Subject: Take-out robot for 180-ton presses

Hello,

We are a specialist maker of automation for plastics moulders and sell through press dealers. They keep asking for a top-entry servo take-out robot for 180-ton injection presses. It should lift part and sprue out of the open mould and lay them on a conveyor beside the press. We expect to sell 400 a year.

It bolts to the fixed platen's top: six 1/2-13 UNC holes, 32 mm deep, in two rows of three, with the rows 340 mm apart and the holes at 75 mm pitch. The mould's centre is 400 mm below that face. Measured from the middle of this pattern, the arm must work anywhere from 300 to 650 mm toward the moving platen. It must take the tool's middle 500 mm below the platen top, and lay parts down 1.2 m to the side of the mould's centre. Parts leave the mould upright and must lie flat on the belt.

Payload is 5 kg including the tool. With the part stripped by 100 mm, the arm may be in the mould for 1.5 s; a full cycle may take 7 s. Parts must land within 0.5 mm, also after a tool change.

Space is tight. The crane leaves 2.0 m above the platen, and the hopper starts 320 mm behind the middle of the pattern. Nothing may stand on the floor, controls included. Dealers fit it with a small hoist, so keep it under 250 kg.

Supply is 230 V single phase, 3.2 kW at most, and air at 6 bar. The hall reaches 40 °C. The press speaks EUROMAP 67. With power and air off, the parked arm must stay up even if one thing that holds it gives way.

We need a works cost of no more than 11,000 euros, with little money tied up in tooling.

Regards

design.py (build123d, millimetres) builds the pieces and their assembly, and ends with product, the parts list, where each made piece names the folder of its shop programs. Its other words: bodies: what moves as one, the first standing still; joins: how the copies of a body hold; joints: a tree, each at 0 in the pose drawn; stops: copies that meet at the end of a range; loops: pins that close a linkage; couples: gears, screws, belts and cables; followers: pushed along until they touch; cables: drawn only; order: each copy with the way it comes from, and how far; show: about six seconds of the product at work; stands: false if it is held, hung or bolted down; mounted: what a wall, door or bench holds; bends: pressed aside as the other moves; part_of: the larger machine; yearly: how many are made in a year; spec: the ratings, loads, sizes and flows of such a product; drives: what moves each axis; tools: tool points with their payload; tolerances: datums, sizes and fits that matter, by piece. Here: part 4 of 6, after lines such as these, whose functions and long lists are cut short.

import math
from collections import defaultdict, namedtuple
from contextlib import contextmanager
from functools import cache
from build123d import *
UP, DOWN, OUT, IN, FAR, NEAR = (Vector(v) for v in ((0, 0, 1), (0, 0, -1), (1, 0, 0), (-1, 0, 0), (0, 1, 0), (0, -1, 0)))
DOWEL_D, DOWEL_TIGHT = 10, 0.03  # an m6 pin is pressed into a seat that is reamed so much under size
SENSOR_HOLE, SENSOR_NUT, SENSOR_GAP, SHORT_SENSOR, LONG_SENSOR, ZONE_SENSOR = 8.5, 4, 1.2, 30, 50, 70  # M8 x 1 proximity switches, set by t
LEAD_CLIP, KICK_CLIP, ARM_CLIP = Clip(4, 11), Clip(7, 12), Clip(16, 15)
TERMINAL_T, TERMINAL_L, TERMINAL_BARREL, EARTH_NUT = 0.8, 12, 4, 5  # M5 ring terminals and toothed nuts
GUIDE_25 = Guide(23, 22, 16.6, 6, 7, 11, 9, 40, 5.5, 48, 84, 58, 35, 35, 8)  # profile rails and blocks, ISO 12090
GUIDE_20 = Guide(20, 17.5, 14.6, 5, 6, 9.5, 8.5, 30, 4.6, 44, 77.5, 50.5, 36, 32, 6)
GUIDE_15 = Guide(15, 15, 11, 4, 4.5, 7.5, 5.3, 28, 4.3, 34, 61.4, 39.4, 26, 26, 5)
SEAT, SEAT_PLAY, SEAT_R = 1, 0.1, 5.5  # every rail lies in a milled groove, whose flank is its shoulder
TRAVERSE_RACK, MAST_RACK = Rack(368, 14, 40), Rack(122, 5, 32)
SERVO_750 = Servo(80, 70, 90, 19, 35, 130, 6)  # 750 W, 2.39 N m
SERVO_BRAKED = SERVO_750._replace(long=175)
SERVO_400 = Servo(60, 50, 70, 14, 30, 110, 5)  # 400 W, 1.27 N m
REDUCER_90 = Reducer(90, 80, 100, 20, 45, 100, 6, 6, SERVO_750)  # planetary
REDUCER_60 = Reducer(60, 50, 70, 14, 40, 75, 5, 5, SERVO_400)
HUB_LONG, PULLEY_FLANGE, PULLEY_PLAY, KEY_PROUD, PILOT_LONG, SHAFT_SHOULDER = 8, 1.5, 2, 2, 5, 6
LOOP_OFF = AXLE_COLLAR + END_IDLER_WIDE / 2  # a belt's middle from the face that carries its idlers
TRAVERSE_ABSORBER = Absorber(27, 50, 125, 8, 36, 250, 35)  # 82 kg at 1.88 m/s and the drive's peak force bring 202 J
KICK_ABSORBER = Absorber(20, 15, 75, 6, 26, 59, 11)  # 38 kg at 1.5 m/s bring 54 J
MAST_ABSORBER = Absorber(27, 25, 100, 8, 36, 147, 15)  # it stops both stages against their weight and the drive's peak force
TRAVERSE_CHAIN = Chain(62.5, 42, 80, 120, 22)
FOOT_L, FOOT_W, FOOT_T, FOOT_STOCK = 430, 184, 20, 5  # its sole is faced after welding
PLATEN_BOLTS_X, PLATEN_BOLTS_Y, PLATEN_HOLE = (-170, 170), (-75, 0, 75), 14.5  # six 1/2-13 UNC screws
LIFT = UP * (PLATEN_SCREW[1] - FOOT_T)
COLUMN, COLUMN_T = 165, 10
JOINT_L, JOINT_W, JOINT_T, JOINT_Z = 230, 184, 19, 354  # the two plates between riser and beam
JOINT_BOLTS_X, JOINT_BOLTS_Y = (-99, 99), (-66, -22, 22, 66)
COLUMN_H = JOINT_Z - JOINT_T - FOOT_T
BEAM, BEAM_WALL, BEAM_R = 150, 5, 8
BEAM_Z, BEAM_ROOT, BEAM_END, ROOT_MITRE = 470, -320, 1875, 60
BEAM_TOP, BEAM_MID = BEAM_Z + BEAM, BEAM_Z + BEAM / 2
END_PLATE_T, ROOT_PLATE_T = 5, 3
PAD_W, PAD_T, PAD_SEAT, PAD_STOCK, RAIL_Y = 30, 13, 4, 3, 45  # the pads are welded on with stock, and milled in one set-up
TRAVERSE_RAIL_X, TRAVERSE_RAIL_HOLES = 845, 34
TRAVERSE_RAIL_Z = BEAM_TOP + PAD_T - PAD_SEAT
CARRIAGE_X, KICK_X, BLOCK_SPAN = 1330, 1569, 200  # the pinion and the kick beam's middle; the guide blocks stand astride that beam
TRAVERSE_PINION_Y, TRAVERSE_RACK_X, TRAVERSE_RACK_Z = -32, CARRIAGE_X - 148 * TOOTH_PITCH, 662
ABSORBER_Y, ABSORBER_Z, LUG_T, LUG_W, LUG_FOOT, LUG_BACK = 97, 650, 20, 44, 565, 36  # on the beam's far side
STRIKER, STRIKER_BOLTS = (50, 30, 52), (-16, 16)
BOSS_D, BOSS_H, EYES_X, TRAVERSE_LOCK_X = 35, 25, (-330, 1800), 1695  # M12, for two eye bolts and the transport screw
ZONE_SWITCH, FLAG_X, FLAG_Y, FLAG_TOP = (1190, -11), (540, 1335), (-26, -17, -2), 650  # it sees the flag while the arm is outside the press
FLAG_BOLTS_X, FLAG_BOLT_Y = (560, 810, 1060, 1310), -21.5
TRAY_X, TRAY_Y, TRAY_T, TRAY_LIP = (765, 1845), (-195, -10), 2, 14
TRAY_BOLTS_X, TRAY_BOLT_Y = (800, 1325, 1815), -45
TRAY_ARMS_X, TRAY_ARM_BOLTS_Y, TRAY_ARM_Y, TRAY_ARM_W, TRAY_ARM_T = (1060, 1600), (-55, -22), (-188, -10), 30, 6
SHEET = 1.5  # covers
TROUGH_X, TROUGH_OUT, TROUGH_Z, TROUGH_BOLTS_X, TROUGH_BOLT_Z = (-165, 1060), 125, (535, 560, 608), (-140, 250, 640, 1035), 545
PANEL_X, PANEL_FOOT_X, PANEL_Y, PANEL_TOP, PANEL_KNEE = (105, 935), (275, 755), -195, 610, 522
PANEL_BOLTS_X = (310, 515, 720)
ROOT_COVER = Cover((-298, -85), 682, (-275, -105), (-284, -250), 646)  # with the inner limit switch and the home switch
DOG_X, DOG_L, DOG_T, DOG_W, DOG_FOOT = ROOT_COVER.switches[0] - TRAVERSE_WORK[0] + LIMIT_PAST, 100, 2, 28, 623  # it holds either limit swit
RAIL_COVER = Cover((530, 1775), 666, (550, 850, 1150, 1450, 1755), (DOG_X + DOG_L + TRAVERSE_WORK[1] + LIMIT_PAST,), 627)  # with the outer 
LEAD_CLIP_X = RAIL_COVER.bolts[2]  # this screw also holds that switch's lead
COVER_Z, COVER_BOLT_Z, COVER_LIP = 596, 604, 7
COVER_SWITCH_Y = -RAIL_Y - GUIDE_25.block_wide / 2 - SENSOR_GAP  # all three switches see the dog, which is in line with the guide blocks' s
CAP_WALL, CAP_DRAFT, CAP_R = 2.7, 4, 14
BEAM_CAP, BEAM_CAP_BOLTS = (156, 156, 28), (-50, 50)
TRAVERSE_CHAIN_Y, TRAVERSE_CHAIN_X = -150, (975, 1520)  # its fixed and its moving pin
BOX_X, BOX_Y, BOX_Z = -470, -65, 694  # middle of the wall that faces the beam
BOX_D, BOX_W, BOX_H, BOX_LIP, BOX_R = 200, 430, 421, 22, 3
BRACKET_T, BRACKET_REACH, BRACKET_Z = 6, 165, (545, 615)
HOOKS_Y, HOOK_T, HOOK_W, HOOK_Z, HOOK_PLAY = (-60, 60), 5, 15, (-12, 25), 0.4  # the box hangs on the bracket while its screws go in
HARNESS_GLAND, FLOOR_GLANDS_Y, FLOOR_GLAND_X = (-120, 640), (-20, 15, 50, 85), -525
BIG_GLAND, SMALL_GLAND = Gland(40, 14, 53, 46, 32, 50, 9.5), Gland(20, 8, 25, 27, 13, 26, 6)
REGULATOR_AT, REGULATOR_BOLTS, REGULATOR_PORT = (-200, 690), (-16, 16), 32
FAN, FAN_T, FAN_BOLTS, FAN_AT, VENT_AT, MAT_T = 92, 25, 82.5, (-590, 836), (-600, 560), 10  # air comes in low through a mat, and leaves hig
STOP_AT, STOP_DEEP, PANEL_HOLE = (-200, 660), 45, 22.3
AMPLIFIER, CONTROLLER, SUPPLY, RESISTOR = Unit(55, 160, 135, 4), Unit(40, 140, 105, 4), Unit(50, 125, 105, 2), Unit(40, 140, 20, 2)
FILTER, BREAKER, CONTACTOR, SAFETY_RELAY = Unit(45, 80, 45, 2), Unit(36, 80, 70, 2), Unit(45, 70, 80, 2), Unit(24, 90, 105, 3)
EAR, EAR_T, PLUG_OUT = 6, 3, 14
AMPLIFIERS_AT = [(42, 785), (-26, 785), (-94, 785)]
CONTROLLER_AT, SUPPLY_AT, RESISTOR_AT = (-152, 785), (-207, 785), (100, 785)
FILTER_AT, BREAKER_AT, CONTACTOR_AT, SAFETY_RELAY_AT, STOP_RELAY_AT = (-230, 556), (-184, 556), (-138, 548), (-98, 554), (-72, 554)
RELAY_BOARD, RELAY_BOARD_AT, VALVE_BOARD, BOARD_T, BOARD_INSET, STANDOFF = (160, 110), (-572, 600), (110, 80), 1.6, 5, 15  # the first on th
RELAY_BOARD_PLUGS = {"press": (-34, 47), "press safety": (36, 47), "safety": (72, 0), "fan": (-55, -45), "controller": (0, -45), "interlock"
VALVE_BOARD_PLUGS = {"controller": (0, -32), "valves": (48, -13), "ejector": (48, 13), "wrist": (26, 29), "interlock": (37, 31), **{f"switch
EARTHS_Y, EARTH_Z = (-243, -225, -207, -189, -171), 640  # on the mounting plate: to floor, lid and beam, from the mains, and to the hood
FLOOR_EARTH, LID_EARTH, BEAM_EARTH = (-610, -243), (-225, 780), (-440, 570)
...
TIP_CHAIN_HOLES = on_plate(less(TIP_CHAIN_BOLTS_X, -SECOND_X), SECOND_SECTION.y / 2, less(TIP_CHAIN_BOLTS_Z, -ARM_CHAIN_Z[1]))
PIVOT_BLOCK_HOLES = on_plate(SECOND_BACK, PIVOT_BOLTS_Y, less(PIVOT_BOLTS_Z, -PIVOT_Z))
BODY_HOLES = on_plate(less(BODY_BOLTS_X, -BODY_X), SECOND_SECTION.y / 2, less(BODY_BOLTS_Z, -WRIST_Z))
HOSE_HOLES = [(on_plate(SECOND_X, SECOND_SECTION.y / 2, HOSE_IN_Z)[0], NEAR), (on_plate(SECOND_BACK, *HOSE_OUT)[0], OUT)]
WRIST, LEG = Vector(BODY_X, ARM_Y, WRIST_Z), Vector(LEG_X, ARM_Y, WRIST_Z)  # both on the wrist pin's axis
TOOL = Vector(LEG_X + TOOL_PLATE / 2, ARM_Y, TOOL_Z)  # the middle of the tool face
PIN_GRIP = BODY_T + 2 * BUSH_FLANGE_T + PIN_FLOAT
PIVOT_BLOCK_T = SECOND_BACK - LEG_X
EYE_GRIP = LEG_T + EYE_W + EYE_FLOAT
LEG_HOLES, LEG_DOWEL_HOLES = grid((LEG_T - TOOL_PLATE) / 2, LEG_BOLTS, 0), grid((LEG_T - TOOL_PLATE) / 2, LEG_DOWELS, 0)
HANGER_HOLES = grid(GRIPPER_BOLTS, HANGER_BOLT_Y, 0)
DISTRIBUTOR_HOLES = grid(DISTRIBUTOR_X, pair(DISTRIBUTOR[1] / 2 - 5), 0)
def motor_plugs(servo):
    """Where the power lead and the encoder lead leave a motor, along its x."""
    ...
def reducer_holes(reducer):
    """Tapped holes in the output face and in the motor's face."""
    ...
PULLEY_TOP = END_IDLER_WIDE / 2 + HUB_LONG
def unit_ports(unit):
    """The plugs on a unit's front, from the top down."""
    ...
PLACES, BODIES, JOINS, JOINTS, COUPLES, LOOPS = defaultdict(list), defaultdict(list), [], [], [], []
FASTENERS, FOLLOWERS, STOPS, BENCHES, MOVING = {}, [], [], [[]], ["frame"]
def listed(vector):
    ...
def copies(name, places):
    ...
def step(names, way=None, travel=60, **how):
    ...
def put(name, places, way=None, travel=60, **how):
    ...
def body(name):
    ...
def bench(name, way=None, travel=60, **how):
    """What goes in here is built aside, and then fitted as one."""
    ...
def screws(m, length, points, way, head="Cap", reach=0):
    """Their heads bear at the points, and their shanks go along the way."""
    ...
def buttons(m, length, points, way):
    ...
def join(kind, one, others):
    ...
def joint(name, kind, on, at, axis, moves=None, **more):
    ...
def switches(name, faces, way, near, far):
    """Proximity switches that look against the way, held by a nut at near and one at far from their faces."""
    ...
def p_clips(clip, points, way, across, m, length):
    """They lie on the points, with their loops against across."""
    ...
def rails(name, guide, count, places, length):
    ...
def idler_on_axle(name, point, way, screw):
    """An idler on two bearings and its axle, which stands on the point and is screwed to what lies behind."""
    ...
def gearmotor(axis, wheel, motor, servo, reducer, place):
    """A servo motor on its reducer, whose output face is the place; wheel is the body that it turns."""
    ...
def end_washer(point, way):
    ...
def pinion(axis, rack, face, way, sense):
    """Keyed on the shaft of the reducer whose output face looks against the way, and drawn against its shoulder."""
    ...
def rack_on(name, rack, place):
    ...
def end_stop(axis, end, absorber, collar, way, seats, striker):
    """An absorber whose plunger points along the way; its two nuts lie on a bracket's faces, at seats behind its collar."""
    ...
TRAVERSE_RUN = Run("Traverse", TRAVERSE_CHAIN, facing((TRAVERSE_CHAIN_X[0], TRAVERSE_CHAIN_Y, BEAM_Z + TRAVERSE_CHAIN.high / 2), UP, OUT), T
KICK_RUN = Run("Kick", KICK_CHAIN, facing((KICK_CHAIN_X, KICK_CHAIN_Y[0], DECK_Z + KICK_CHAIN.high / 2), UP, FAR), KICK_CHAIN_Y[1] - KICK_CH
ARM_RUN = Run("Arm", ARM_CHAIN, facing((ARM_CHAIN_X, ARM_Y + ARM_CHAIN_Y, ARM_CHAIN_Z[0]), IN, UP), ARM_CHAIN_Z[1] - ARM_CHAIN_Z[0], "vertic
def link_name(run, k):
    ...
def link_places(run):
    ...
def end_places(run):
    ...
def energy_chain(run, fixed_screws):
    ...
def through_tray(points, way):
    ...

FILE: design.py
# ---------------------------------------------------------------- riser and beam


def build_base():
    with bench("riser"):
        foot, = put("Riser foot", [Pos()])
        web, = put("Riser web", [facing((0, 0, FOOT_T), NEAR)], UP, 40)
        flanges = put("Riser flange", [facing(p, OUT) for p in grid(pair((COLUMN - COLUMN_T) / 2), 0, FOOT_T)], UP, COLUMN_H + 10)
        top, = put("Riser top", [Pos(0, 0, JOINT_Z)], UP)
        join("weld", foot, [web] + flanges)
        join("weld", top, [web] + flanges)
        join("weld", web, flanges)
    put("Platen screw", grid(PLATEN_BOLTS_X, PLATEN_BOLTS_Y, FOOT_T), UP, 70)
    join("press", top, put("Joint dowel", grid(JOINT_BOLTS_X, 0, JOINT_Z - JOINT_T), UP))
    with bench("beam", UP):
        tube, = put("Beam tube", [Pos(0, 0, BEAM_MID)])
        welded = put("Root plate", [Pos(0, 0, BEAM_MID) * ROOT_FACE.location], ROOT_FACE.z_dir)
        welded += put("End plate", [facing((BEAM_END, 0, BEAM_MID), OUT)], OUT)
        welded += put("Rail pad", grid(TRAVERSE_RAIL_X, pair(RAIL_Y), BEAM_TOP), UP)
        welded += put("Rack pad", [Pos(TRAVERSE_RACK_X, TRAVERSE_RACK_Y, BEAM_TOP)], UP)
        welded += put("Absorber lug", grid([end + back for end, back in zip(TRAVERSE_ENDS, pair(LUG_BACK))], ABSORBER_Y, ABSORBER_Z), FAR)
        welded += put("Lifting boss", grid((*EYES_X, TRAVERSE_LOCK_X), 0, BEAM_TOP), UP)
        welded += put("Box bracket", [Pos(BOX_X, 0, BRACKET_Z[0])], IN, BRACKET_REACH + 10)
        welded += put("Beam neck", [Pos(0, 0, JOINT_Z + JOINT_T)], DOWN)
        join("weld", tube, welded)
        join("weld", welded[-1], put("Beam flange", [facing((0, 0, JOINT_Z), DOWN)], DOWN))
    screws(12, 35, grid(JOINT_BOLTS_X, JOINT_BOLTS_Y, JOINT_Z - JOINT_T), UP)
    rails("Traverse rail", GUIDE_25, TRAVERSE_RAIL_HOLES, [Location(p) for p in grid(TRAVERSE_RAIL_X, pair(RAIL_Y), TRAVERSE_RAIL_Z)], 20)
    put("Zone flag", [Pos(FLAG_X[0], 0, BEAM_TOP)], UP)
    buttons(4, 6, grid(FLAG_BOLTS_X, FLAG_BOLT_Y, BEAM_TOP + SHEET), DOWN)
    rack_on("Traverse rack", TRAVERSE_RACK, facing((TRAVERSE_RACK_X, TRAVERSE_RACK_Y, TRAVERSE_RACK_Z), UP, IN))
    with body("carriage"):
        for x in BLOCKS_X:
            put("Block 25", grid(x, pair(RAIL_Y), TRAVERSE_RAIL_Z), OUT, 450)
    for end, (x, way) in enumerate(zip(TRAVERSE_ENDS, (OUT, IN))):
        end_stop("traverse", end, TRAVERSE_ABSORBER, Vector(x, ABSORBER_Y, ABSORBER_Z), way, pair(LUG_T / 2, LUG_BACK), "Striker-1")

    side = -BEAM / 2
    for name, cover in (("Root cover", ROOT_COVER), ("Rail cover", RAIL_COVER)):
        with bench(name.lower(), NEAR):
            put(name, [Pos(cover.x[0], side, COVER_Z)])
            switches("Short switch", grid(cover.switches, COVER_SWITCH_Y, cover.switch_z), NEAR, COVER_SWITCH_Y - side, COVER_SWITCH_Y - side + SHEET)
        buttons(4, 8, grid([x for x in cover.bolts if x != LEAD_CLIP_X], side - SHEET, COVER_BOLT_Z), FAR)
    p_clips(LEAD_CLIP, grid(LEAD_CLIP_X, side - SHEET, COVER_BOLT_Z), NEAR, DOWN, 4, 8)
    put("Cable trough", [Pos(TROUGH_X[0], side, TROUGH_Z[1])], NEAR)
    buttons(5, 8, grid(TROUGH_BOLTS_X, side - SHEET, TROUGH_BOLT_Z), FAR)
    put("Duct panel", [Pos(PANEL_X[0], 0, BEAM_Z)], NEAR, 120)
    buttons(5, 8, grid(PANEL_BOLTS_X, TRAY_BOLT_Y, BEAM_Z - SHEET), UP)
    put("Chain tray", [Pos(TRAY_X[0], 0, BEAM_Z)], DOWN)
    buttons(5, 8, grid(TRAY_BOLTS_X, TRAY_BOLT_Y, BEAM_Z - TRAY_T), UP)
    put("Tray arm", grid(TRAY_ARMS_X, 0, BEAM_Z - TRAY_T), DOWN)
    screws(5, 16, grid(TRAY_ARMS_X, TRAY_ARM_BOLTS_Y, BEAM_Z - TRAY_T - TRAY_ARM_T), UP)
    cap = facing((BEAM_END + END_PLATE_T, 0, BEAM_MID), OUT)
    put("Beam cap", [cap], OUT)
    buttons(4, 8, moved(grid(BEAM_CAP_BOLTS, BEAM_CAP_BOLTS, CAP_WALL), cap), IN)


# ---------------------------------------------------------------- carriage and kick beam


def plug(name, section, place):
    put(name, [place], turned_by(UP, place))
    for point, way, _ in plug_screws(section):
        buttons(4, 12, moved([point], place), turned_by(way, place))


def build_kick_beam():
    put("Kick beam", [KICK])
    rails("Rail 20", GUIDE_20, KICK_RAIL_HOLES, [facing((KICK_FACE + SEAT, KICK_RAIL_Y, KICK_Z + z), IN) for z in KICK_RAILS], 16)
    with body("kick plate"):
        for y in KICK_BLOCKS:
            put("Block 20", [facing((KICK_FACE + SEAT, ARM_Y + y, KICK_Z + z), IN) for z in KICK_RAILS], FAR, 650)
    put("Tension block", [facing((KICK_FACE + KICK_SECTION.walls[0], KICK_IDLER_Y, KICK_Z), IN)], FAR, 80)
    idler_on_axle("kick idler", Vector(KICK_FACE, KICK_IDLER_Y, KICK_Z), IN, 45)
    for place in KICK_PLUGS:
        plug("Kick plug", KICK_SECTION, place)
    screws(6, 35, moved(shifted(KICK_TENSION, DOWN * PLUG_SINK), KICK_PLUGS[1]), NEAR)
    with bench("kick tray", DOWN):
        put("Kick tray", [KICK_TRAY])
        near = KICK_TRAY_X[0] - KICK_SWITCH_X
        switches("Short switch", grid(KICK_SWITCH_X, KICK_SWITCHES_Y, KICK_SWITCH_Z), OUT, near, near + TRAY_T)
    *clipped, last = shifted(KICK_TRAY_HOLES, DOWN * TRAY_T)
    p_clips(KICK_CLIP, clipped, DOWN, IN, 5, 10)
    buttons(5, 10, [last], UP)


def build_kick_drive():
    face, middle = Vector(KICK_FACE - BRIDGE_H, KICK_PULLEY_Y, KICK_Z), Vector(KICK_FACE - LOOP_OFF, KICK_PULLEY_Y, KICK_Z)
    with bench("kick drive", IN):
        gearmotor("kick", "kick pulley", "Motor 400 W", SERVO_400, REDUCER_60, facing(face, IN, UP))
        put("Kick bridge", [BRIDGE], OUT)
        screws(5, 20, moved(shifted(reducer_holes(REDUCER_60)[0], DOWN * BRIDGE_T), facing(face, IN)), IN)
        with body("kick pulley"):
            put("Kick pulley", [facing(middle, IN)], OUT)
            put("Set screw", [facing(middle + IN * (PULLEY_TOP - HUB_LONG / 2) + FAR * (REDUCER_60.shaft / 2 + KEY_PROUD + 6), FAR, IN)], FAR, 15)
    screws(5, 55, moved(shifted(BRIDGE_HOLES, UP * BRIDGE_H), BRIDGE), OUT)
    belt, = put("Kick belt", [facing(middle, IN)], in_place="threaded")
    COUPLES.append({"follows": "kick pulley", "drive": "kick", "ratio": LOOP_TURN, "between": ["Kick pulley-1", "Belt jaw-1"], "belt": belt})
    COUPLES.append({"follows": "kick idler", "drive": "kick pulley", "between": ["End idler-1", "Kick pulley-1"], "belt": belt})
    cap = facing((KICK_CAP_X, KICK_Y[1] + PLUG_T, KICK_Z), FAR)
    put("Kick cap", [cap], FAR)
    buttons(4, 10, moved(shifted(KICK_CAP_HOLES, UP * CAP_WALL), cap), NEAR)
    for end, (stop, y, way) in enumerate(zip(KICK_STOPS, KICK_ENDS, (FAR, NEAR))):
        with bench(f"kick stop {end + 1}", UP):
            bracket, = put("Kick stop", [stop])
            join("press", bracket, put("Short dowel", shifted(KICK_STOP_DOWELS, stop + DOWN * KICK_SECTION.walls[3]), DOWN, 20))
            seats = sorted(abs(y - face) for face in (stop.Y, stop.Y - KICK_STOP_T))
            end_stop("kick", end, KICK_ABSORBER, Vector(PLATE_MID, y, KICK_ABSORBER_Z), way, seats, "Kick plate-1")
        screws(6, 25, shifted(KICK_STOP_SCREWS, stop + UP * KICK_STOP_T), DOWN)


def build_carriage():
    striker, face = DECK + STRIKER_SEAT, DECK + FAR * TRAVERSE_PINION_Y
    with bench("carriage", UP, 100):
        deck, = put("Carriage", [DECK])
        join("press", deck, put("Short dowel", shifted(DECK_DOWELS, DECK + DOWN * DECK_WEB), UP) + put("Short dowel", [striker + DOWN * DOWEL_D], DOWN))
        put("Striker", [striker], DOWN)
        screws(8, 70, shifted(grid(STRIKER_BOLTS, 0, -STRIKER[2]), striker), UP)
        put("Traverse dog", [Pos(DOG_X, 0, DECK_Z - DECK_WEB)], DOWN)
        buttons(5, 10, shifted(DOG_HOLES, DECK + DOWN * DOG_T), UP)
        switches("Zone switch", [ZONE_FACE], UP, DECK_Z - SPOT_DROP - ZONE_FACE.Z, DECK_Z - ZONE_FACE.Z)
        with bench("kick beam", UP):
            build_kick_beam()
        screws(6, 20, shifted(DECK_ROOT_HOLES, DECK), UP, reach=FOOT_DROP)
        with bench("traverse drive", UP, 70):
            gearmotor("traverse", "traverse pinion", "Motor 750 W", SERVO_750, REDUCER_90, facing(face, UP))
            pinion("traverse", TRAVERSE_RACK, face, UP, 1)
        screws(6, 20, shifted(DECK_REDUCER_HOLES, DECK), UP)
    screws(6, 30, shifted(DECK_BLOCK_HOLES, DECK + DOWN * DECK_SINK), DOWN)
    build_kick_drive()
    put("Hood base", [DECK], path=[listed(UP * 18), listed(NEAR * 130)])
    screws(6, 16, shifted(BASE_HOLES, DECK + UP * BASE_T), DOWN)
    put("Valve manifold", [Pos(*MANIFOLD_AT, BASE_TOP)], UP)
    put("Ejector", [Pos(*EJECTOR_AT, BASE_TOP)], UP, 70)
    screws(4, 8, shifted(AIR_UNIT_HOLES, DECK + UP * EAR_T), DOWN)
    put("Standoff", shifted(VALVE_BOARD_HOLES, DECK), UP, 20)
    board("Valve board", Pos(*VALVE_BOARD_AT, BASE_TOP), VALVE_BOARD)
    earth_screws(BASE_EARTH_HOLES, UP, FAR)
    for k, (place, across) in enumerate(zip(CABLE_POSTS, (UP, DOWN))):
        with bench(f"cable post {k + 1}", UP):
            put("Cable post", [place])
            p_clips(ARM_CLIP, moved([POST_CLIP_HOLE], place), turned_by(IN, place), across, 5, 8)
        screws(4, 16, moved(POST_FOOT_HOLES, place), DOWN)


def board(name, place, size):
    """On its four standoffs, whose feet are the place."""
    way = turned_by(UP, place)
    put(name, [place * Pos(0, 0, STANDOFF)], way, 30)
    buttons(3, 6, moved(grid(*board_holes(size), STANDOFF + BOARD_T), place), -way)


def build_hood():
    with bench("hood", UP, HOOD_TOP - DECK_Z):
        hood, = put("Hood", [DECK])
        inner, outer = put("Hood inner end", [Pos(HOOD_X[0], 0, DECK_Z)], IN) + put("Hood outer end", [Pos(HOOD_X[1] - SHEET, 0, DECK_Z)], OUT)
        join("weld", hood, [inner, outer])
        join("clamp", hood, put("Port trim", [facing((HOOD_PORT[0], HOOD_Y[1], DECK_Z), NEAR)], DOWN, 200))
        join("clamp", outer, put("Window trim", [facing((HOOD_X[1] - SHEET, 0, DECK_Z), OUT)], DOWN, 250))
        earth_stud(HOOD_STUD, OUT, DOWN)
    for points, way in zip(HOOD_HOLES, (FAR, NEAR)):
        buttons(4, 6, shifted(points, DECK), way)


# ---------------------------------------------------------------- kick plate and arm


def build_kick_plate():
    with bench("kick plate", IN, 450):
        put("Kick plate", [PLATE])
        put("Block 20", [facing((FIRST_FACE - SEAT, ARM_Y, z), OUT, UP) for z in FIRST_BLOCKS_Z], IN)
        screws(5, 12, shifted(FIRST_BLOCK_HOLES, IN * BLOCK_SINK), IN)
        carrier = Vector(BACK_SEAT, ARM_Y, KICK_Z + LOOP_BACK)
        with bench("kick belt clamp", OUT):
            put("Kick belt carrier", [carrier])
            put("Belt jaw", [facing((KICK_FACE - LOOP_OFF, ARM_Y, KICK_Z + JAW_FACE), UP, FAR)], DOWN)
            screws(4, 25, on_plate(KICK_FACE - LOOP_OFF - JAW_BOLT_Y, JAW_BOLTS_X, carrier.Z + KICK_CARRIER[1]), DOWN)
        screws(5, 20, shifted(KICK_CARRIER_HOLES, OUT * BLOCK_SINK), OUT)
        put("Switch dog", on_plate(BACK_SEAT, 0, KICK_SWITCH_Z), OUT)
        buttons(5, 10, shifted(KICK_DOG_HOLES, OUT * DOG_T), IN)
        switches("Long switch", on_plate(ARM_SWITCH_X, SWITCH_Y, ARM_SWITCHES_Z), OUT, FRONT_SEAT - ARM_SWITCH_X, PLATE_BACK - ARM_SWITCH_X)
        with bench("vertical drive", OUT, 70):
            gearmotor("vertical", "vertical pinion", "Brake motor", SERVO_BRAKED, REDUCER_90, facing(MAST_DRIVE, OUT, NEAR))
        screws(6, 20, shifted(VERTICAL_REDUCER_HOLES, OUT * HEAD_SINK), OUT)
    screws(5, 12, shifted(KICK_BLOCK_HOLES, OUT * BLOCK_SINK), OUT)
    put("Kick chain carrier", [Pos(PLATE_BACK, ARM_Y, KICK_CHAIN_TOP)], OUT)
    screws(5, 16, shifted(KICK_CHAIN_CARRIER_HOLES, OUT * CARRIER_T), IN)
    p_clips(ARM_CLIP, [CARRIER_CLIP_HOLE], UP, OUT, 5, 8)
    p_clips(ARM_CLIP, [PLATE_CLIP_HOLE], FAR, UP, 5, 10)


def stop_blocks(places):
    out = turned_by(OUT, places[0])
    blocks = put("Stop block", places, out)
    screws(5, 20, [p for place in places for p in moved(shifted(STOP_BLOCK_HOLES, OUT * (STOP_BLOCK[0] - STOP_BLOCK_SINK)), place)], -out)
    return blocks

def build_first_stage():
    (back, face, side, _), wheels = FIRST_SECTION.walls, []
    with bench("first stage", UP, 600):
        put("First stage", [FIRST])
        rails("Rail 20", GUIDE_20, FIRST_RAIL_HOLES, [facing((FIRST_FACE - SEAT, ARM_Y, FIRST_RAIL_Z), OUT, UP)], 16)
        rack_on("Vertical rack", MAST_RACK, facing((FIRST_FACE - SEAT, ARM_Y + MAST_RACK_Y, MAST_RACK_Z), OUT, DOWN))
        put("Block 15", [facing((SECOND_FACE - SEAT, ARM_Y, z), OUT, UP) for z in SECOND_BLOCKS_Z], IN)
        screws(4, 10, shifted(SECOND_BLOCK_HOLES, OUT * back), IN, reach=FIRST_SECTION.x)
        put("Limit dog", on_plate(FIRST_FACE, SWITCH_Y, DOGS_Z), OUT)
        screws(3, 8, shifted(LIMIT_DOG_HOLES, OUT * DOG_T), IN, "Countersunk")
        stop_blocks(LOWER_STOPS)
        put("Buffer", [place * Pos(STOP_BUFFER_X, 0, 0) for place in LOWER_STOPS], UP, 20)
    pinion("vertical", MAST_RACK, MAST_DRIVE, OUT, -1)
    for k, (point, place) in enumerate(zip(DOUBLING_IDLERS, FIRST_PLUGS)):
        way = turned_by(UP, place)
        put("Tension block", [facing(point + FAR * side, NEAR, way)], way, 80)
        wheels.append(idler_on_axle(f"doubling idler {k + 1}", point, NEAR, 40))
        plug("First stage plug", FIRST_SECTION, place)
        screws(6, 45, [p for p in moved(shifted(FIRST_TENSION, DOWN * PLUG_SINK), place) if p.Y < ARM_Y], -way)
    COUPLES.append({"follows": "doubling idler 1", "drive": "vertical", "ratio": -LOOP_TURN, "between": [wheels[0], "Belt jaw-2"], "belt": "Doubling belt-1"})
    COUPLES.append({"follows": "doubling idler 2", "drive": "doubling idler 1", "between": wheels[::-1], "belt": "Doubling belt-1"})
    for end, (stop, z, way) in enumerate(zip(MAST_STOPS[::-1], MAST_ENDS[::-1], (DOWN, UP))):
        with bench(f"mast stop {end + 1}", OUT):
            block, = put("Mast stop", [stop])
            join("press", block, put("Short dowel", [facing(stop + IN * (face - 1), OUT)], IN, 20))
            end_stop("vertical", end, MAST_ABSORBER, Vector(PLATE_MID, ARM_Y, z), way, (MAST_STOP_BACK, MAST_STOP_BACK + MAST_STOP[2]), "Kick plate-1")
        screws(6, 60, shifted(MAST_STOP_HOLES, stop + OUT * MAST_STOP[0]), IN)
    with body("kick plate"):
        put("Belt post", [Pos(FRONT_SEAT, ARM_Y, POST_Z)], NEAR)
        put("Belt jaw", [facing(on_plate(DOUBLING_X + JAW_FACE, DOUBLING_Y, POST_Z)[0], OUT, UP)], NEAR)
        screws(4, 55, POST_HOLES, IN)


def build_second_stage():
    with bench("second stage", UP, 260):
        put("Second stage", [SECOND])
        rails("Rail 15", GUIDE_15, SECOND_RAIL_HOLES, [facing((SECOND_FACE - SEAT, ARM_Y, SECOND_RAIL_Z), OUT, UP)], 16)
        for point, way in HOSE_HOLES:
            put("Grommet", [facing(point, -way)], -way, 15)
        plug("Second stage plug", SECOND_SECTION, SECOND_PLUG)
        STOPS.append({"joint": "telescope", "at": STAGE_RANGE[0], "between": [stop_blocks(UPPER_STOPS)[0], "Buffer-1"]})
        put("Catch", [CATCH_SEAT], NEAR)
        screws(5, 16, shifted(CATCH_HOLES, CATCH_SEAT + NEAR * CATCH_FLANGE[1]), FAR)
        put("Sensor box", [SENSOR_BOX_PLACE], IN)
        buttons(4, 8, shifted(SENSOR_BOX_HOLES, IN * SENSOR_BOX_EAR), OUT)
    with bench("tip belt clamp", NEAR):
        put("Tip belt carrier", on_plate(SECOND_X, -SECOND_SECTION.y / 2, TIP_CLAMP_Z))
        put("Belt jaw", [facing(on_plate(DOUBLING_X - JAW_FACE, DOUBLING_Y, TIP_CLAMP_Z)[0], IN, DOWN)], OUT)
        screws(4, 20, on_plate(DOUBLING_X - LOOP_BACK - TIP_CARRIER_WALL, DOUBLING_Y - JAW_BOLT_Y, less(JAW_BOLTS_X, -TIP_CLAMP_Z)), OUT)
    screws(4, 16, shifted(TIP_CARRIER_HOLES, NEAR * TIP_CARRIER_T), FAR)
    with body("first stage"):
        put("Doubling belt", [facing(DOUBLING_IDLERS[0] + NEAR * LOOP_OFF, NEAR, UP)], in_place="threaded")
        for name, z in zip(("Lower guard", "Upper guard"), GUARDS_Z):
            put(name, [Pos(FIRST_FACE, ARM_Y, z)], NEAR, 100)
        buttons(4, 8, shifted(GUARD_HOLES, OUT * SHEET), IN)
    COUPLES.append({"follows": "telescope", "drive": "vertical", "ratio": 1, "between": ["Belt jaw-3", "Belt jaw-2"], "belt": "Doubling belt-1"})
    put("Arm chain carrier", on_plate(SECOND_X, SECOND_SECTION.y / 2, ARM_CHAIN_Z[1]), FAR)
    screws(4, 10, shifted(TIP_CHAIN_HOLES, FAR * CARRIER_T), NEAR)
    with body("kick plate"):
        put("Chain post", [sum(CHAIN_POST_HOLES, Vector()) / 2], FAR)


def build_lock():
    with bench("lock arm", NEAR):
        put("Lock arm", [LOCK])
        switches("Short switch", [UP_SWITCH], NEAR, UP_SWITCH.Y - ARM_Y - LOCK_ARM_Y[1], UP_SWITCH.Y - LOCK.Y)
        put("Lock spacer", [facing(LOCK + p, NEAR) for p in LOCK_HOLES], NEAR, 20)
        with bench("lock", NEAR):
            cylinder = copies("Lock cylinder", [LOCK_FACE])
            with body("lock pin"):
                step(cylinder + copies("Lock rod", [LOCK_FACE]))
                put("Lock pin", [facing(LOCK_FACE.position + FAR * LOCK_PROUD, FAR)], FAR, 20)
        screws(4, 70, shifted(LOCK_HOLES, LOCK + NEAR * (LOCK_SPACER + LOCK_LONG)), FAR)
    screws(8, 35, LOCK_ARM_HOLES, IN)


def eye_pin(host, eye):
    pin, = put("Eye pin", [facing((LEG_X + LEG_T, eye.Y, eye.Z), OUT)], OUT, 45)
    join("press", host, [pin])
    return pin


def eye_clip(pin, eye):
    join("snap", pin, put("Eye circlip", [facing((LEG_X + LEG_T - EYE_GRIP, eye.Y, eye.Z), IN)], IN, 10))


def build_wrist():
    with bench("wrist", DOWN):
        put("Wrist body", [WRIST])
        for way in (OUT, IN):
            join("press", "Wrist body-1", put("Bush", [facing(WRIST + way * (BODY_T / 2), way)], way, 20))
        heads = shifted(grid(STOP_BOLT_X, pair(STUD), STUD_D / 2 - STUD + 4), WRIST)
        put("Stop nut", [facing((p.X, p.Y, WRIST_Z), DOWN) for p in heads], DOWN, 30)
        put("Stop bolt", [facing(p, DOWN) for p in heads], DOWN, 30)
        with body("wrist"):
            with bench("leg", IN, 70):
                leg, = put("Wrist leg", [LEG])
                join("press", leg, put("Stop stud", [facing(LEG + Vector(0, -STUD, -STUD), OUT)], OUT, 30) + put("Wrist pin", [facing(LEG, IN)], IN, 80))
                crank_pin = eye_pin(leg, CRANK_PIN)
            end_washer(LEG + OUT * (LEG_T + PIN_GRIP), OUT)
    screws(5, 16, BODY_HOLES, NEAR)
    with bench("pivot", IN):
        pivot_pin = eye_pin(*put("Pivot block", [Pos(SECOND_BACK, ARM_Y, PIVOT_Z)]), PIVOT)
    screws(5, 20, shifted(PIVOT_BLOCK_HOLES, IN * (PIVOT_BLOCK_T - PIVOT_SINK)), OUT)
    with body("wrist rod"):
        rod = copies("Wrist rod", [CRANK_PIN])
    with body("wrist barrel"):
        step(copies("Wrist barrel", [PIVOT]) + rod, IN)
        join("clamp", "Wrist barrel-1", put("Reed switch", [PIVOT + UP * z for z in REED_SWITCHES_Z], IN, 30))
    eye_clip(pivot_pin, PIVOT)
    with body("wrist"):
        eye_clip(crank_pin, CRANK_PIN)
        with bench("tool plate", DOWN):
            plate, = put("Tool plate", [TOOL])
            join("press", plate, put(f"Dowel {LEG_DOWEL}", shifted(LEG_DOWEL_HOLES, TOOL + UP * (TOOL_PLATE_T - TOOL_DOWEL_L / 2)), UP, 20))
            for d, y in TOOL_DOWELS.items():
                join("press", plate, put(f"Dowel {d}", [FRAME + FAR * y], DOWN, 20))
        screws(6, 20, shifted(LEG_HOLES, TOOL + UP * HEAD_SINK), UP)
        put("Distributor", [TOOL + Vector(DISTRIBUTOR_X, 0, TOOL_PLATE_T)], OUT)
        screws(4, 25, shifted(DISTRIBUTOR_HOLES, TOOL + UP * (TOOL_PLATE_T + DISTRIBUTOR[2])), DOWN)
        build_tool()


def build_tool():
    with bench("tool", DOWN):
        put("Tool frame", [FRAME])
        put("Cup stem", STEMS, DOWN, 30)
        put("Stem nut", shifted(STEMS, UP * FRAME_T), UP, 30)
        put("Cup", shifted(STEMS, DOWN * STEM_COLLAR), DOWN, 20)
        put("Elbow", [facing(p + UP * STEM_L, UP, OUT if p.X < TOOL.X else IN) for p in STEMS], UP, 20)
        put("Gripper hanger", [FRAME], DOWN, 100)
        buttons(4, 8, shifted(HANGER_HOLES, FRAME + DOWN * HANGER_T), UP)
        parts = copies("Gripper", [GRIPPER])
        for k, pin in enumerate(moved(grid(JAW_PINS, 0, JAW_PIVOT - GRIPPER_HIGH), GRIPPER)):
            inward = OUT if pin.X < TOOL.X else IN
            with body(f"jaw {k + 1}"):
                parts += copies("Gripper jaw", [facing(pin, NEAR, inward) * Rot(0, JAW_SWING, 0)])
            joint(f"jaw {k + 1}", "hinge", "wrist", pin, inward.cross(NEAR), range=[0, JAW_SWING])
        step(parts, DOWN)
        screws(4, 10, moved(grid(GRIPPER_BOLTS, 0, HANGER_T), GRIPPER), FAR)
    screws(6, 16, shifted(grid(TOOL_BOLTS, TOOL_BOLTS, 0), FRAME), UP)


# ---------------------------------------------------------------- control box


def gland(name, points, way):
    put(name, [facing(p, way) for p in points], way, 30)
    put(f"{name} nut", [facing(p - way * SHEET, -way) for p in points], -way, 20)


def earth_screws(points, way, along):
    put("Ring terminal", [facing(p, way, along) for p in points], way, 20)
    buttons(5, 8, shifted(points, way * TERMINAL_T), -way)


def earth_stud(point, way, along):
    """Through sheet: the first nut bites into the bared steel, the second holds the wire."""
    buttons(5, 16, [point - way * SHEET], way)
    for name, height in (("Earth nut", 0), ("Ring terminal", EARTH_NUT), ("Earth nut", EARTH_NUT + TERMINAL_T)):
        put(name, [facing(point + way * height, way, along)], way, 20)


def gear_place(y, z):
    return facing((GEAR_X, y, z), IN, NEAR)


def bolted_inside(name, points, way, thick, length):
    """On a wall of the box, by screws from outside and lock nuts."""
    inside = shifted(points, way * SHEET)
    put(name, [facing(sum(inside, Vector()) / 4, way)], way, 40)
    buttons(4, length, points, way)
    put("Lock nut", [facing(p + way * thick, way) for p in inside], way, 15)


def build_control_box():
    with bench("control box", path=[listed(UP * 15), listed(IN * 60)]):
        shell, = put("Box shell", [BOX])
        for points, way in ((LID_HOLES, OUT), (REGULATOR_HOLES, IN)):
            join("press", shell, put("Clinch nut", [facing(p + way * SHEET, way) for p in points], path=[listed(way * 10), listed(UP * BOX_H)]))
        join("press", shell, put("Clinch standoff", [facing(p, NEAR) for p in RELAY_BOARD_HOLES], FAR, 25))
        welded = put("Spacer", [facing(p + IN * SHEET, IN) for p in BOX_HOLES + STAY_HOLES], IN, 220) + put("Box hook", grid(BOX_X, HOOKS_Y, BRACKET_Z[1]), OUT)
        join("weld", shell, welded + put("Box roof", [BOX + UP * (BOX_H / 2)], UP) + put("Box floor", [BOX + DOWN * (BOX_H / 2 + SHEET)], DOWN))
        gland("Harness gland", grid(BOX_X, *HARNESS_GLAND), OUT)
        gland("Cable gland", FLOOR_GLANDS, DOWN)
        put("Regulator", [facing((BOX_X, *REGULATOR_AT), OUT)], OUT)
        buttons(4, 6, shifted(REGULATOR_HOLES, OUT * 2), IN)
        with bench("switchgear", IN, 220):
            put("Mounting plate", [Pos(GEAR_X, BOX_Y, BOX_Z)])
            for name, (_, spots) in SWITCHGEAR.items():
                put(name, [gear_place(*spot) for spot in spots], IN, 160)
            screws(4, 8, shifted(GEAR_HOLES, IN * EAR_T), OUT)
            earth_screws(PLATE_EARTHS, IN, UP)
        buttons(6, 20, STAY_HOLES, IN)
        earth_stud(FLOOR_STUD, UP, OUT)
        bolted_inside("Fan", FAN_HOLES, NEAR, FAN_T, 35)
        bolted_inside("Filter mat", MAT_HOLES, FAR, MAT_T, 20)
        board("Relay board", RELAY_FEET, RELAY_BOARD)
    screws(6, 25, shifted(BOX_HOLES, OUT * (GEAR_X - BOX_X)), OUT)
    earth_screws([BEAM_SCREW], NEAR, OUT)
    with bench("lid", IN):
        put("Box lid", [BOX + IN * BOX_D])
        put("Stop button", [facing((BOX_X - BOX_D - SHEET, *STOP_AT), IN)], IN, 30)
        put("Stop contacts", [facing((BOX_X - BOX_D, *STOP_AT), OUT)], OUT, 30)
        put("Isolator handle", [facing((BOX_X - BOX_D - SHEET, *BREAKER_AT), IN, NEAR)], IN, 30)
        put("Isolator nut", [facing((BOX_X - BOX_D, *BREAKER_AT), OUT)], OUT, 30)
        earth_stud(LID_STUD, OUT, UP)
    buttons(4, 6, shifted(LID_HOLES, IN * SHEET), OUT)


PIVOT, CRANK_PIN = Vector(CYLINDER_X, ARM_Y - CRANK, PIVOT_Z), Vector(CYLINDER_X, ARM_Y - CRANK, WRIST_Z + CRANK)
FRAME = TOOL + DOWN * FRAME_T
STEMS, GRIPPER = shifted(grid(CUPS, CUPS, 0), FRAME), facing(FRAME + Vector(0, GRIPPER_Y, -GRIPPER_DROP), NEAR)
FLOOR_GLANDS, RELAY_FEET = grid(FLOOR_GLAND_X, FLOOR_GLANDS_Y, BOX_Z - BOX_H / 2 - SHEET), facing(RELAY_WALL, NEAR)
PLATE_EARTHS, BEAM_SCREW = grid(GEAR_X, EARTHS_Y, EARTH_Z), Vector(BEAM_EARTH[0], -BEAM / 2 - BRACKET_T, BEAM_EARTH[1])
FLOOR_STUD, LID_STUD, HOOD_STUD = Vector(*FLOOR_EARTH, BOX_Z - BOX_H / 2), Vector(BOX_X - BOX_D, *LID_EARTH), Vector(HOOD_X[0] + SHEET, *HOOD_EARTH)
KICK_SWITCH_X, ARM_SWITCH_X = BACK_SEAT + KICK_DOG_L + SENSOR_GAP, FIRST_FACE + DOG_T + SENSOR_GAP
ZONE_FACE, UP_SWITCH = Vector(*ZONE_SWITCH, FLAG_TOP + SENSOR_GAP), Vector(SECOND_X, CATCH_SEAT.Y - CATCH[1] - SENSOR_GAP, UP_SWITCH_Z)
MAST_DRIVE, LOCK_FACE = on_plate(PLATE_BACK, *MAST_PINION_AT)[0], facing(LOCK + NEAR * LOCK_SPACER, NEAR, IN)
SENSOR_BOX_PLACE = facing(on_plate(SECOND_BACK, *SENSOR_BOX_AT)[0], IN, NEAR)
MOTORS = {}

joint("traverse", "slide", "frame", (KICK_X, 0, TRAVERSE_RAIL_Z + GUIDE_25.high), OUT, "carriage", range=list(TRAVERSE_RANGE))
joint("kick", "slide", "carriage", (KICK_FACE - GUIDE_20.high, ARM_Y, KICK_Z), FAR, "kick plate", range=list(KICK_RANGE))
joint("vertical", "slide", "kick plate", (FIRST_FACE + GUIDE_20.high, ARM_Y, sum(FIRST_BLOCKS_Z) / 2), UP, "first stage", range=list(STAGE_RANGE))
joint("telescope", "slide", "first stage", (SECOND_FACE + GUIDE_15.high, ARM_Y, sum(SECOND_BLOCKS_Z) / 2), UP, "second stage", range=list(STAGE_RANGE))
joint("wrist", "hinge", "second stage", WRIST, OUT, range=[0, WRIST_SWING])
joint("wrist barrel", "hinge", "second stage", PIVOT, OUT, range=[-4, 1])
joint("wrist rod", "slide", "wrist barrel", PIVOT + DOWN * (CYLINDER_L / 2), DOWN, range=[0, 2 * CRANK])
joint("lock", "slide", "kick plate", LOCK, FAR, "lock pin", range=[0, LOCK_STROKE])
LOOPS.append({"between": ["wrist rod", "wrist"], "at": listed(LIFT + CRANK_PIN), "axis": listed(OUT)})

build_base()
with body("carriage"):
    build_carriage()
with body("kick plate"):
    build_kick_plate()
with body("first stage"):
    build_first_stage()
with body("second stage"):
    build_second_stage()
    build_wrist()
with body("kick plate"):
    build_lock()
energy_chain(ARM_RUN, lambda points, way: screws(4, 60, points, way))
energy_chain(KICK_RUN, through_tray)
energy_chain(TRAVERSE_RUN, through_tray)
with body("carriage"):
    build_hood()
build_control_box()


# ================================================================ cables and hoses

POWER_D, ENCODER_D, TRUNK_D, LEAD_D, CORE_D, WIRE_D, TUBE_D, BIG_TUBE_D, BEND = 8, 6, 5, 3, 1.2, 4, 4, 6, 3.2  # BEND: radius in diameters
BLACK_LEAD, GREY_LEAD, BLUE_LEAD, EARTH_LEAD, STOP_LEAD, TUBE = "black rubber", "grey rubber", "#1d3f8f rubber", "#7fa81e rubber", "yellow rubber", "#23262e plastic"
SAME, CABLES = None, []


def route(on, radius, *corners):
    """Bodies, points and headings along a line with rounded corners; SAME keeps the coordinate of the corner before."""
    points = [Vector(corners[0])]
    for corner in corners[1:]:
        points.append(Vector([old if new is SAME else new for new, old in zip(corner, points[-1])]))
    ways = [(b - a).normalized() for a, b in zip(points, points[1:])]
    line = [(on, points[0], ways[0])]
    for corner, before, after in zip(points[1:], ways, ways[1:]):
        reach = radius * math.tan(math.radians(before.get_angle(after)) / 2)
        line += [(on, corner - before * reach, before), (on, corner + after * reach, after)]
    return line + [(on, points[-1], ways[-1])]


def backward(line):
    return [(on, point, -way) for on, point, way in line[::-1]]


def onward(line, d, *corners, to=None):
    """The line led on round the corners; its last two points lie on the body that it goes to."""
    more = route(line[-1][0], BEND * d, line[-1][1], *corners)[1:]
    return line + more[:-2] + [(to or on, point, way) for on, point, way in more[-2:]]


def begun(line, d, *corners):
    """The line led back round the corners to where it begins."""
    return backward(onward(backward(line), d, *corners))


def beside(line, offset):
    """One strand of a bundle."""
    strand = []
    for (on, point, way), (_, _, before) in zip(line, line[:1] + line):
        if before.cross(way).length > 1e-6:
            offset = offset.rotate(Axis((0, 0, 0), before.cross(way)), before.get_angle(way))
        strand.append((on, point + offset, way))
    return strand


def ring(count, radius):
    """The strands of a bundle that sets out along x."""
    return [(FAR * radius).rotate(Axis.X, 360 * k / count) for k in range(count)]


def in_chain(run, across, inward=0):
    (fixed, moving), pitch = end_places(run), run.chain.pitch
    spots = [(run.fixed, fixed, 0), *[(link_name(run, k), place, pitch / 2) for k, place in enumerate(link_places(run))], (run.moving, moving, pitch)]
    return [(on, moved([(along, across, inward)], place)[0], turned_by(OUT, place)) for on, place, along in spots]


def cable(d, finish, line):
    kept = [spot for spot, before in zip(line, [None] + line) if not before or (spot[1] - before[1]).length > 0.5]
    CABLES.append({"d": d, "finish": finish, "through": [[on, listed(LIFT + point), listed(way)] for on, point, way in kept]})


def ports(unit, spot):
    return moved(unit_ports(unit), gear_place(*spot))


AMPLIFIER_PORTS = [ports(AMPLIFIER, spot) for spot in AMPLIFIERS_AT]  # each: mains, command, motor, encoder
CONTROLLER_PORTS = ports(CONTROLLER, CONTROLLER_AT)  # command, 24 V and relay board, pendant, arm and switches
RELAY_PLUGS = {name: (RELAY_FEET * Pos(*at, STANDOFF + BOARD_T)).position for name, at in RELAY_BOARD_PLUGS.items()}
VALVE_PLUGS = {name: Vector(*VALVE_BOARD_AT, BASE_TOP + STANDOFF + BOARD_T) + Vector(at) for name, at in VALVE_BOARD_PLUGS.items()}
LID_LANE = BOX_X - BOX_D + 7  # the plane behind the lid in which the thick cables run
RELAY_LANE = RELAY_WALL.Y - 55  # the plane in which the relay board's leads clear its parts
EARTH_LANE = EARTH_Z + 48  # the height at which the earth wires leave the mounting plate


def barrel(point, way, along, height=0):
    """Where a wire enters its ring terminal."""
    return point + along * TERMINAL_L + way * (height + TERMINAL_BARREL / 2)


def earth_wire(plate_screw, *corners):
    return route("frame", BEND * LEAD_D, barrel(plate_screw, IN, UP), (SAME, SAME, EARTH_LANE), *corners)

def wire_box():
    def jumper(start, end, finish, aside=0):
        lane = min(start.X, end.X, *[p[0].X for p in AMPLIFIER_PORTS if max(start.Z, end.Z) > p[-1].Z and max(start.Y, end.Y) > p[0].Y - AMPLIFIER.wide]) - BEND * WIRE_D - 1
        start, end = start + FAR * aside, end + FAR * aside
        cable(WIRE_D, finish, route("frame", BEND * WIRE_D, start, (lane, SAME, SAME), (SAME, end.Y, end.Z), end))

    breaker, mains_filter, contactor = ports(BREAKER, BREAKER_AT), ports(FILTER, FILTER_AT), ports(CONTACTOR, CONTACTOR_AT)
    supply, safety, stop_relay = ports(SUPPLY, SUPPLY_AT), ports(SAFETY_RELAY, SAFETY_RELAY_AT), ports(SAFETY_RELAY, STOP_RELAY_AT)
    resistor, thermal_switch = ports(RESISTOR, RESISTOR_AT)
    neighbours = list(zip(AMPLIFIER_PORTS, AMPLIFIER_PORTS[1:]))
    mains = [(breaker[0], mains_filter[1]), (mains_filter[0], contactor[0]), (mains_filter[0], supply[1]), (contactor[1], AMPLIFIER_PORTS[2][0])]
    for start, end in mains + [(a[0], b[0]) for a, b in neighbours]:
        jumper(start, end, BLACK_LEAD)
    for start, end in [(resistor, AMPLIFIER_PORTS[0][0])] + [(a[0], b[0]) for a, b in neighbours]:  # the DC bus
        jumper(start, end, BLACK_LEAD, -8)
    control = [(supply[0], CONTROLLER_PORTS[1]), (supply[0], safety[0]), (safety[0], stop_relay[0]), (safety[2], contactor[0]), (safety[0], AMPLIFIER_PORTS[2][1]),
               (safety[0], CONTROLLER_PORTS[1]), (CONTROLLER_PORTS[0], AMPLIFIER_PORTS[2][1]), (thermal_switch, contactor[0])]
    for start, end in control + [(a[1], b[1]) for a, b in neighbours]:
        jumper(start, end, BLUE_LEAD, 5)
    for name, end, finish in (("controller", CONTROLLER_PORTS[1], BLUE_LEAD), ("safety", stop_relay[2], STOP_LEAD), ("safety", safety[2], STOP_LEAD)):
        cable(WIRE_D, finish, route("frame", BEND * WIRE_D, RELAY_PLUGS[name], (SAME, RELAY_LANE + 15, SAME), (LID_LANE + 10, SAME, SAME), (SAME, end.Y, end.Z), end))
    stop, fan = Vector(BOX_X - BOX_D + STOP_DEEP - 10, STOP_AT[0], STOP_AT[1] - 20), Vector(FAN_AT[0], BOX_Y + BOX_W / 2 - SHEET - FAN_T, FAN_AT[1])
    for start, end in ((CONTROLLER_PORTS[2], stop_relay[1]), (stop_relay[1], safety[1])):  # the pendant's stop, and the stop relay's contacts
        jumper(start, end, STOP_LEAD, -5)
    cable(WIRE_D, STOP_LEAD, route("frame", BEND * WIRE_D, stop, (SAME, SAME, breaker[0].Z + 10), (SAME, stop_relay[1].Y, stop_relay[1].Z), stop_relay[1]))
    cable(LEAD_D, BLACK_LEAD, route("frame", BEND * LEAD_D, RELAY_PLUGS["fan"], (SAME, RELAY_LANE, SAME), (SAME, SAME, fan.Z), (fan.X, SAME, SAME), fan))
    floor, lid, mains_in = barrel(FLOOR_STUD, UP, OUT, EARTH_NUT), barrel(LID_STUD, OUT, UP, EARTH_NUT), breaker[1] + NEAR * 5
    cable(LEAD_D, EARTH_LEAD, earth_wire(PLATE_EARTHS[0], (floor.X + 25, SAME, SAME), (SAME, SAME, floor.Z), floor))
    cable(LEAD_D, EARTH_LEAD, earth_wire(PLATE_EARTHS[1], (lid.X + 32, SAME, SAME), (SAME, SAME, lid.Z + 70), (lid.X, SAME, SAME), lid))
    cable(LEAD_D, EARTH_LEAD, earth_wire(PLATE_EARTHS[3], (mains_in.X - 30, mains_in.Y - 8, SAME), (SAME, SAME, mains_in.Z), mains_in))

    def to_gear(lane, end):
        return (SAME, SAME, FLOOR_GLANDS[0].Z + 45), (lane, SAME, SAME), (SAME, end.Y, end.Z), end

    def to_board(end):
        return (SAME, SAME, end.Z), (end.X, SAME, SAME), end

    tails = [(10, to_gear(-640, breaker[1])), (8, to_gear(-650, CONTROLLER_PORTS[2])), (11, to_board(RELAY_PLUGS["press"])),  # mains, pendant, press signals, press stops
             (8, ((SAME, SAME, FLOOR_GLANDS[0].Z + 45), (RELAY_PLUGS["press safety"].X, SAME, RELAY_PLUGS["press safety"].Z), RELAY_PLUGS["press safety"]))]
    for point, (d, tail), tied in zip(FLOOR_GLANDS, tails, ((0, -6), (-8, 0), (0, 6), (8, 0))):
        foot = (FLOOR_GLAND_X + tied[0], FLOOR_GLANDS_Y[1] + tied[1], 0)
        cable(d, BLACK_LEAD, route("frame", BEND * d, foot, (SAME, SAME, point.Z - 130), point + DOWN * 45, *tail))


def wire_traverse():
    """From the box along the beam and through its chain; gives the lines that go on to the arm."""
    gland, chain_z = Vector(BOX_X, *HARNESS_GLAND), BEAM_Z + TRAVERSE_CHAIN.high / 2
    harness = route("frame", 45, gland + IN * 40, (-400, SAME, SAME), (-170, -128, 492), (-20, -130, 458), (270, TRAVERSE_CHAIN_Y, chain_z), (720, SAME, SAME))
    lanes = [  # diameter, its plug in the box, its place across the chain, and the height at which it crosses the hood
        ("signals", POWER_D, CONTROLLER_PORTS[3], -20.3, 800), ("traverse encoder", ENCODER_D, AMPLIFIER_PORTS[0][3], -12, 923), ("traverse power", POWER_D, AMPLIFIER_PORTS[0][2], -3.8, 891),
        ("vertical power", POWER_D, AMPLIFIER_PORTS[2][2], 5.4, 880), ("vertical encoder", ENCODER_D, AMPLIFIER_PORTS[2][3], 13.6, 873),
        ("kick encoder", ENCODER_D, AMPLIFIER_PORTS[1][3], 20.8, 851), ("kick power", POWER_D, AMPLIFIER_PORTS[1][2], 29, 844)]
    lines, rise = {}, HOOD_PORT[0]
    for (name, d, plug, across, height), offset in zip(lanes, ring(len(lanes), -10.5)):
        y = plug.Y + (8 if d == ENCODER_D else -8)
        line = begun(beside(harness, offset), d, (LID_LANE, SAME, SAME), (SAME, y, plug.Z), (plug.X, SAME, SAME))
        lines[name] = line + in_chain(TRAVERSE_RUN, across), d, [(rise, SAME, SAME), (SAME, SAME, height)]

    def end(name, *corners):
        line, d, up = lines.pop(name)
        cable(d, BLACK_LEAD, onward(line, d, *up, *corners))

    plug = VALVE_PLUGS["controller"]
    end("signals", (plug.X, plug.Y, SAME), plug)
    for name, plug in zip(("power", "encoder"), moved(motor_plugs(SERVO_750), MOTORS["traverse"])):
        end(f"traverse {name}", (SAME, plug.Y, SAME), plug)
    for name, plug in zip(("power", "encoder"), moved(motor_plugs(SERVO_400), MOTORS["kick"])):
        end(f"kick {name}", (SAME, plug.Y, SAME), (plug.X, SAME, SAME), plug)

    outlet, inlet = grid(BOX_X + 22, pair(REGULATOR_PORT, REGULATOR_AT[0]), REGULATOR_AT[1])
    elbow = inlet + Vector(7, -5, 0)  # the air hose comes up from the floor
    cable(POWER_D, "#c8372a plastic", route("frame", BEND * POWER_D, elbow, (elbow.X + 26, SAME, SAME), (SAME, SAME, 0)))
    air = route("frame", BEND * POWER_D, outlet, (SAME, outlet.Y - 28, SAME), (-415, SAME, 640), (-200, -148, 510))[:-1] + beside(harness, NEAR * 19.5)[4:] + in_chain(TRAVERSE_RUN, -29.5)
    cable(POWER_D, BLACK_LEAD, onward(air, POWER_D, (MANIFOLD_AT[0] + MANIFOLD[0] / 2 - 1, SAME, SAME)))

    plug, rear, clipped = CONTROLLER_PORTS[3], COVER_SWITCH_Y - SHORT_SENSOR, (-BEAM / 2 - SHEET - clip_height(LEAD_CLIP), COVER_BOLT_Z + LEAD_CLIP.reach)
    entry, (earth, hood_earth, interlock, *offsets) = route("frame", 0, gland + IN * 40, gland + OUT * (BIG_GLAND.high + 5)), ring(7, 3.6)
    tails = [[(x, SAME, ROOT_COVER.switch_z), (SAME, rear, SAME)] for x in ROOT_COVER.switches]
    tails.append([(-350, SAME, SAME), (-200, rear + 3, TROUGH_Z[1] + 5), (TROUGH_X[1], SAME, SAME), (LEAD_CLIP_X - 25, *clipped), (LEAD_CLIP_X + 25, SAME, SAME),
                  (RAIL_COVER.switches[0] - 40, rear + 3, RAIL_COVER.switch_z), (RAIL_COVER.switches[0] - 4, SAME, SAME)])
    tails.append([(-400, SAME, SAME), (SAME, REGULATOR_AT[0] + 15, REGULATOR_AT[1] - 15), (BOX_X + 42, SAME, SAME)])  # the pressure switch
    for tail, offset in zip(tails, offsets):
        line = begun(beside(entry, offset), LEAD_D, (plug.X - 25, SAME, SAME), (SAME, plug.Y + 6 + 2 * offset.Y, plug.Z + 2 * offset.Z), (plug.X, SAME, SAME))
        cable(LEAD_D, GREY_LEAD, onward(line, LEAD_D, *tail))

    def from_plate(line, screw):
        inside = barrel(screw, IN, UP)
        return begun(line, LEAD_D, (GEAR_X - 50, SAME, SAME), (SAME, inside.Y, EARTH_LANE), (inside.X, SAME, SAME), inside)

    outside, (base, strap), stud = barrel(BEAM_SCREW, NEAR, OUT), [barrel(p, UP, FAR) for p in BASE_EARTH_HOLES], barrel(HOOD_STUD, OUT, DOWN, EARTH_NUT)
    cable(LEAD_D, EARTH_LEAD, onward(from_plate(beside(entry, earth), PLATE_EARTHS[2]), LEAD_D, (-400, SAME, SAME), (SAME, outside.Y, outside.Z), outside))
    line = from_plate(beside(harness, hood_earth), PLATE_EARTHS[4]) + in_chain(TRAVERSE_RUN, 17, -8)
    cable(LEAD_D, EARTH_LEAD, onward(line, LEAD_D, (base.X, SAME, SAME), (SAME, base.Y + 20, SAME), (SAME, SAME, base.Z), base))
    cable(LEAD_D, EARTH_LEAD, route("carriage", BEND * LEAD_D, strap, (SAME, stud.Y, SAME), (stud.X, SAME, SAME), stud))
    start, plug = RELAY_PLUGS["interlock"], VALVE_PLUGS["interlock"]
    line = begun(beside(harness, interlock), LEAD_D, (LID_LANE + 22, SAME, SAME), (SAME, RELAY_LANE + 22, start.Z), (start.X, SAME, SAME), start) + in_chain(TRAVERSE_RUN, -20, -8)
    cable(LEAD_D, STOP_LEAD, onward(line, LEAD_D, (rise + 10, SAME, SAME), (SAME, SAME, 812), (plug.X, plug.Y, SAME), plug))
    return lines
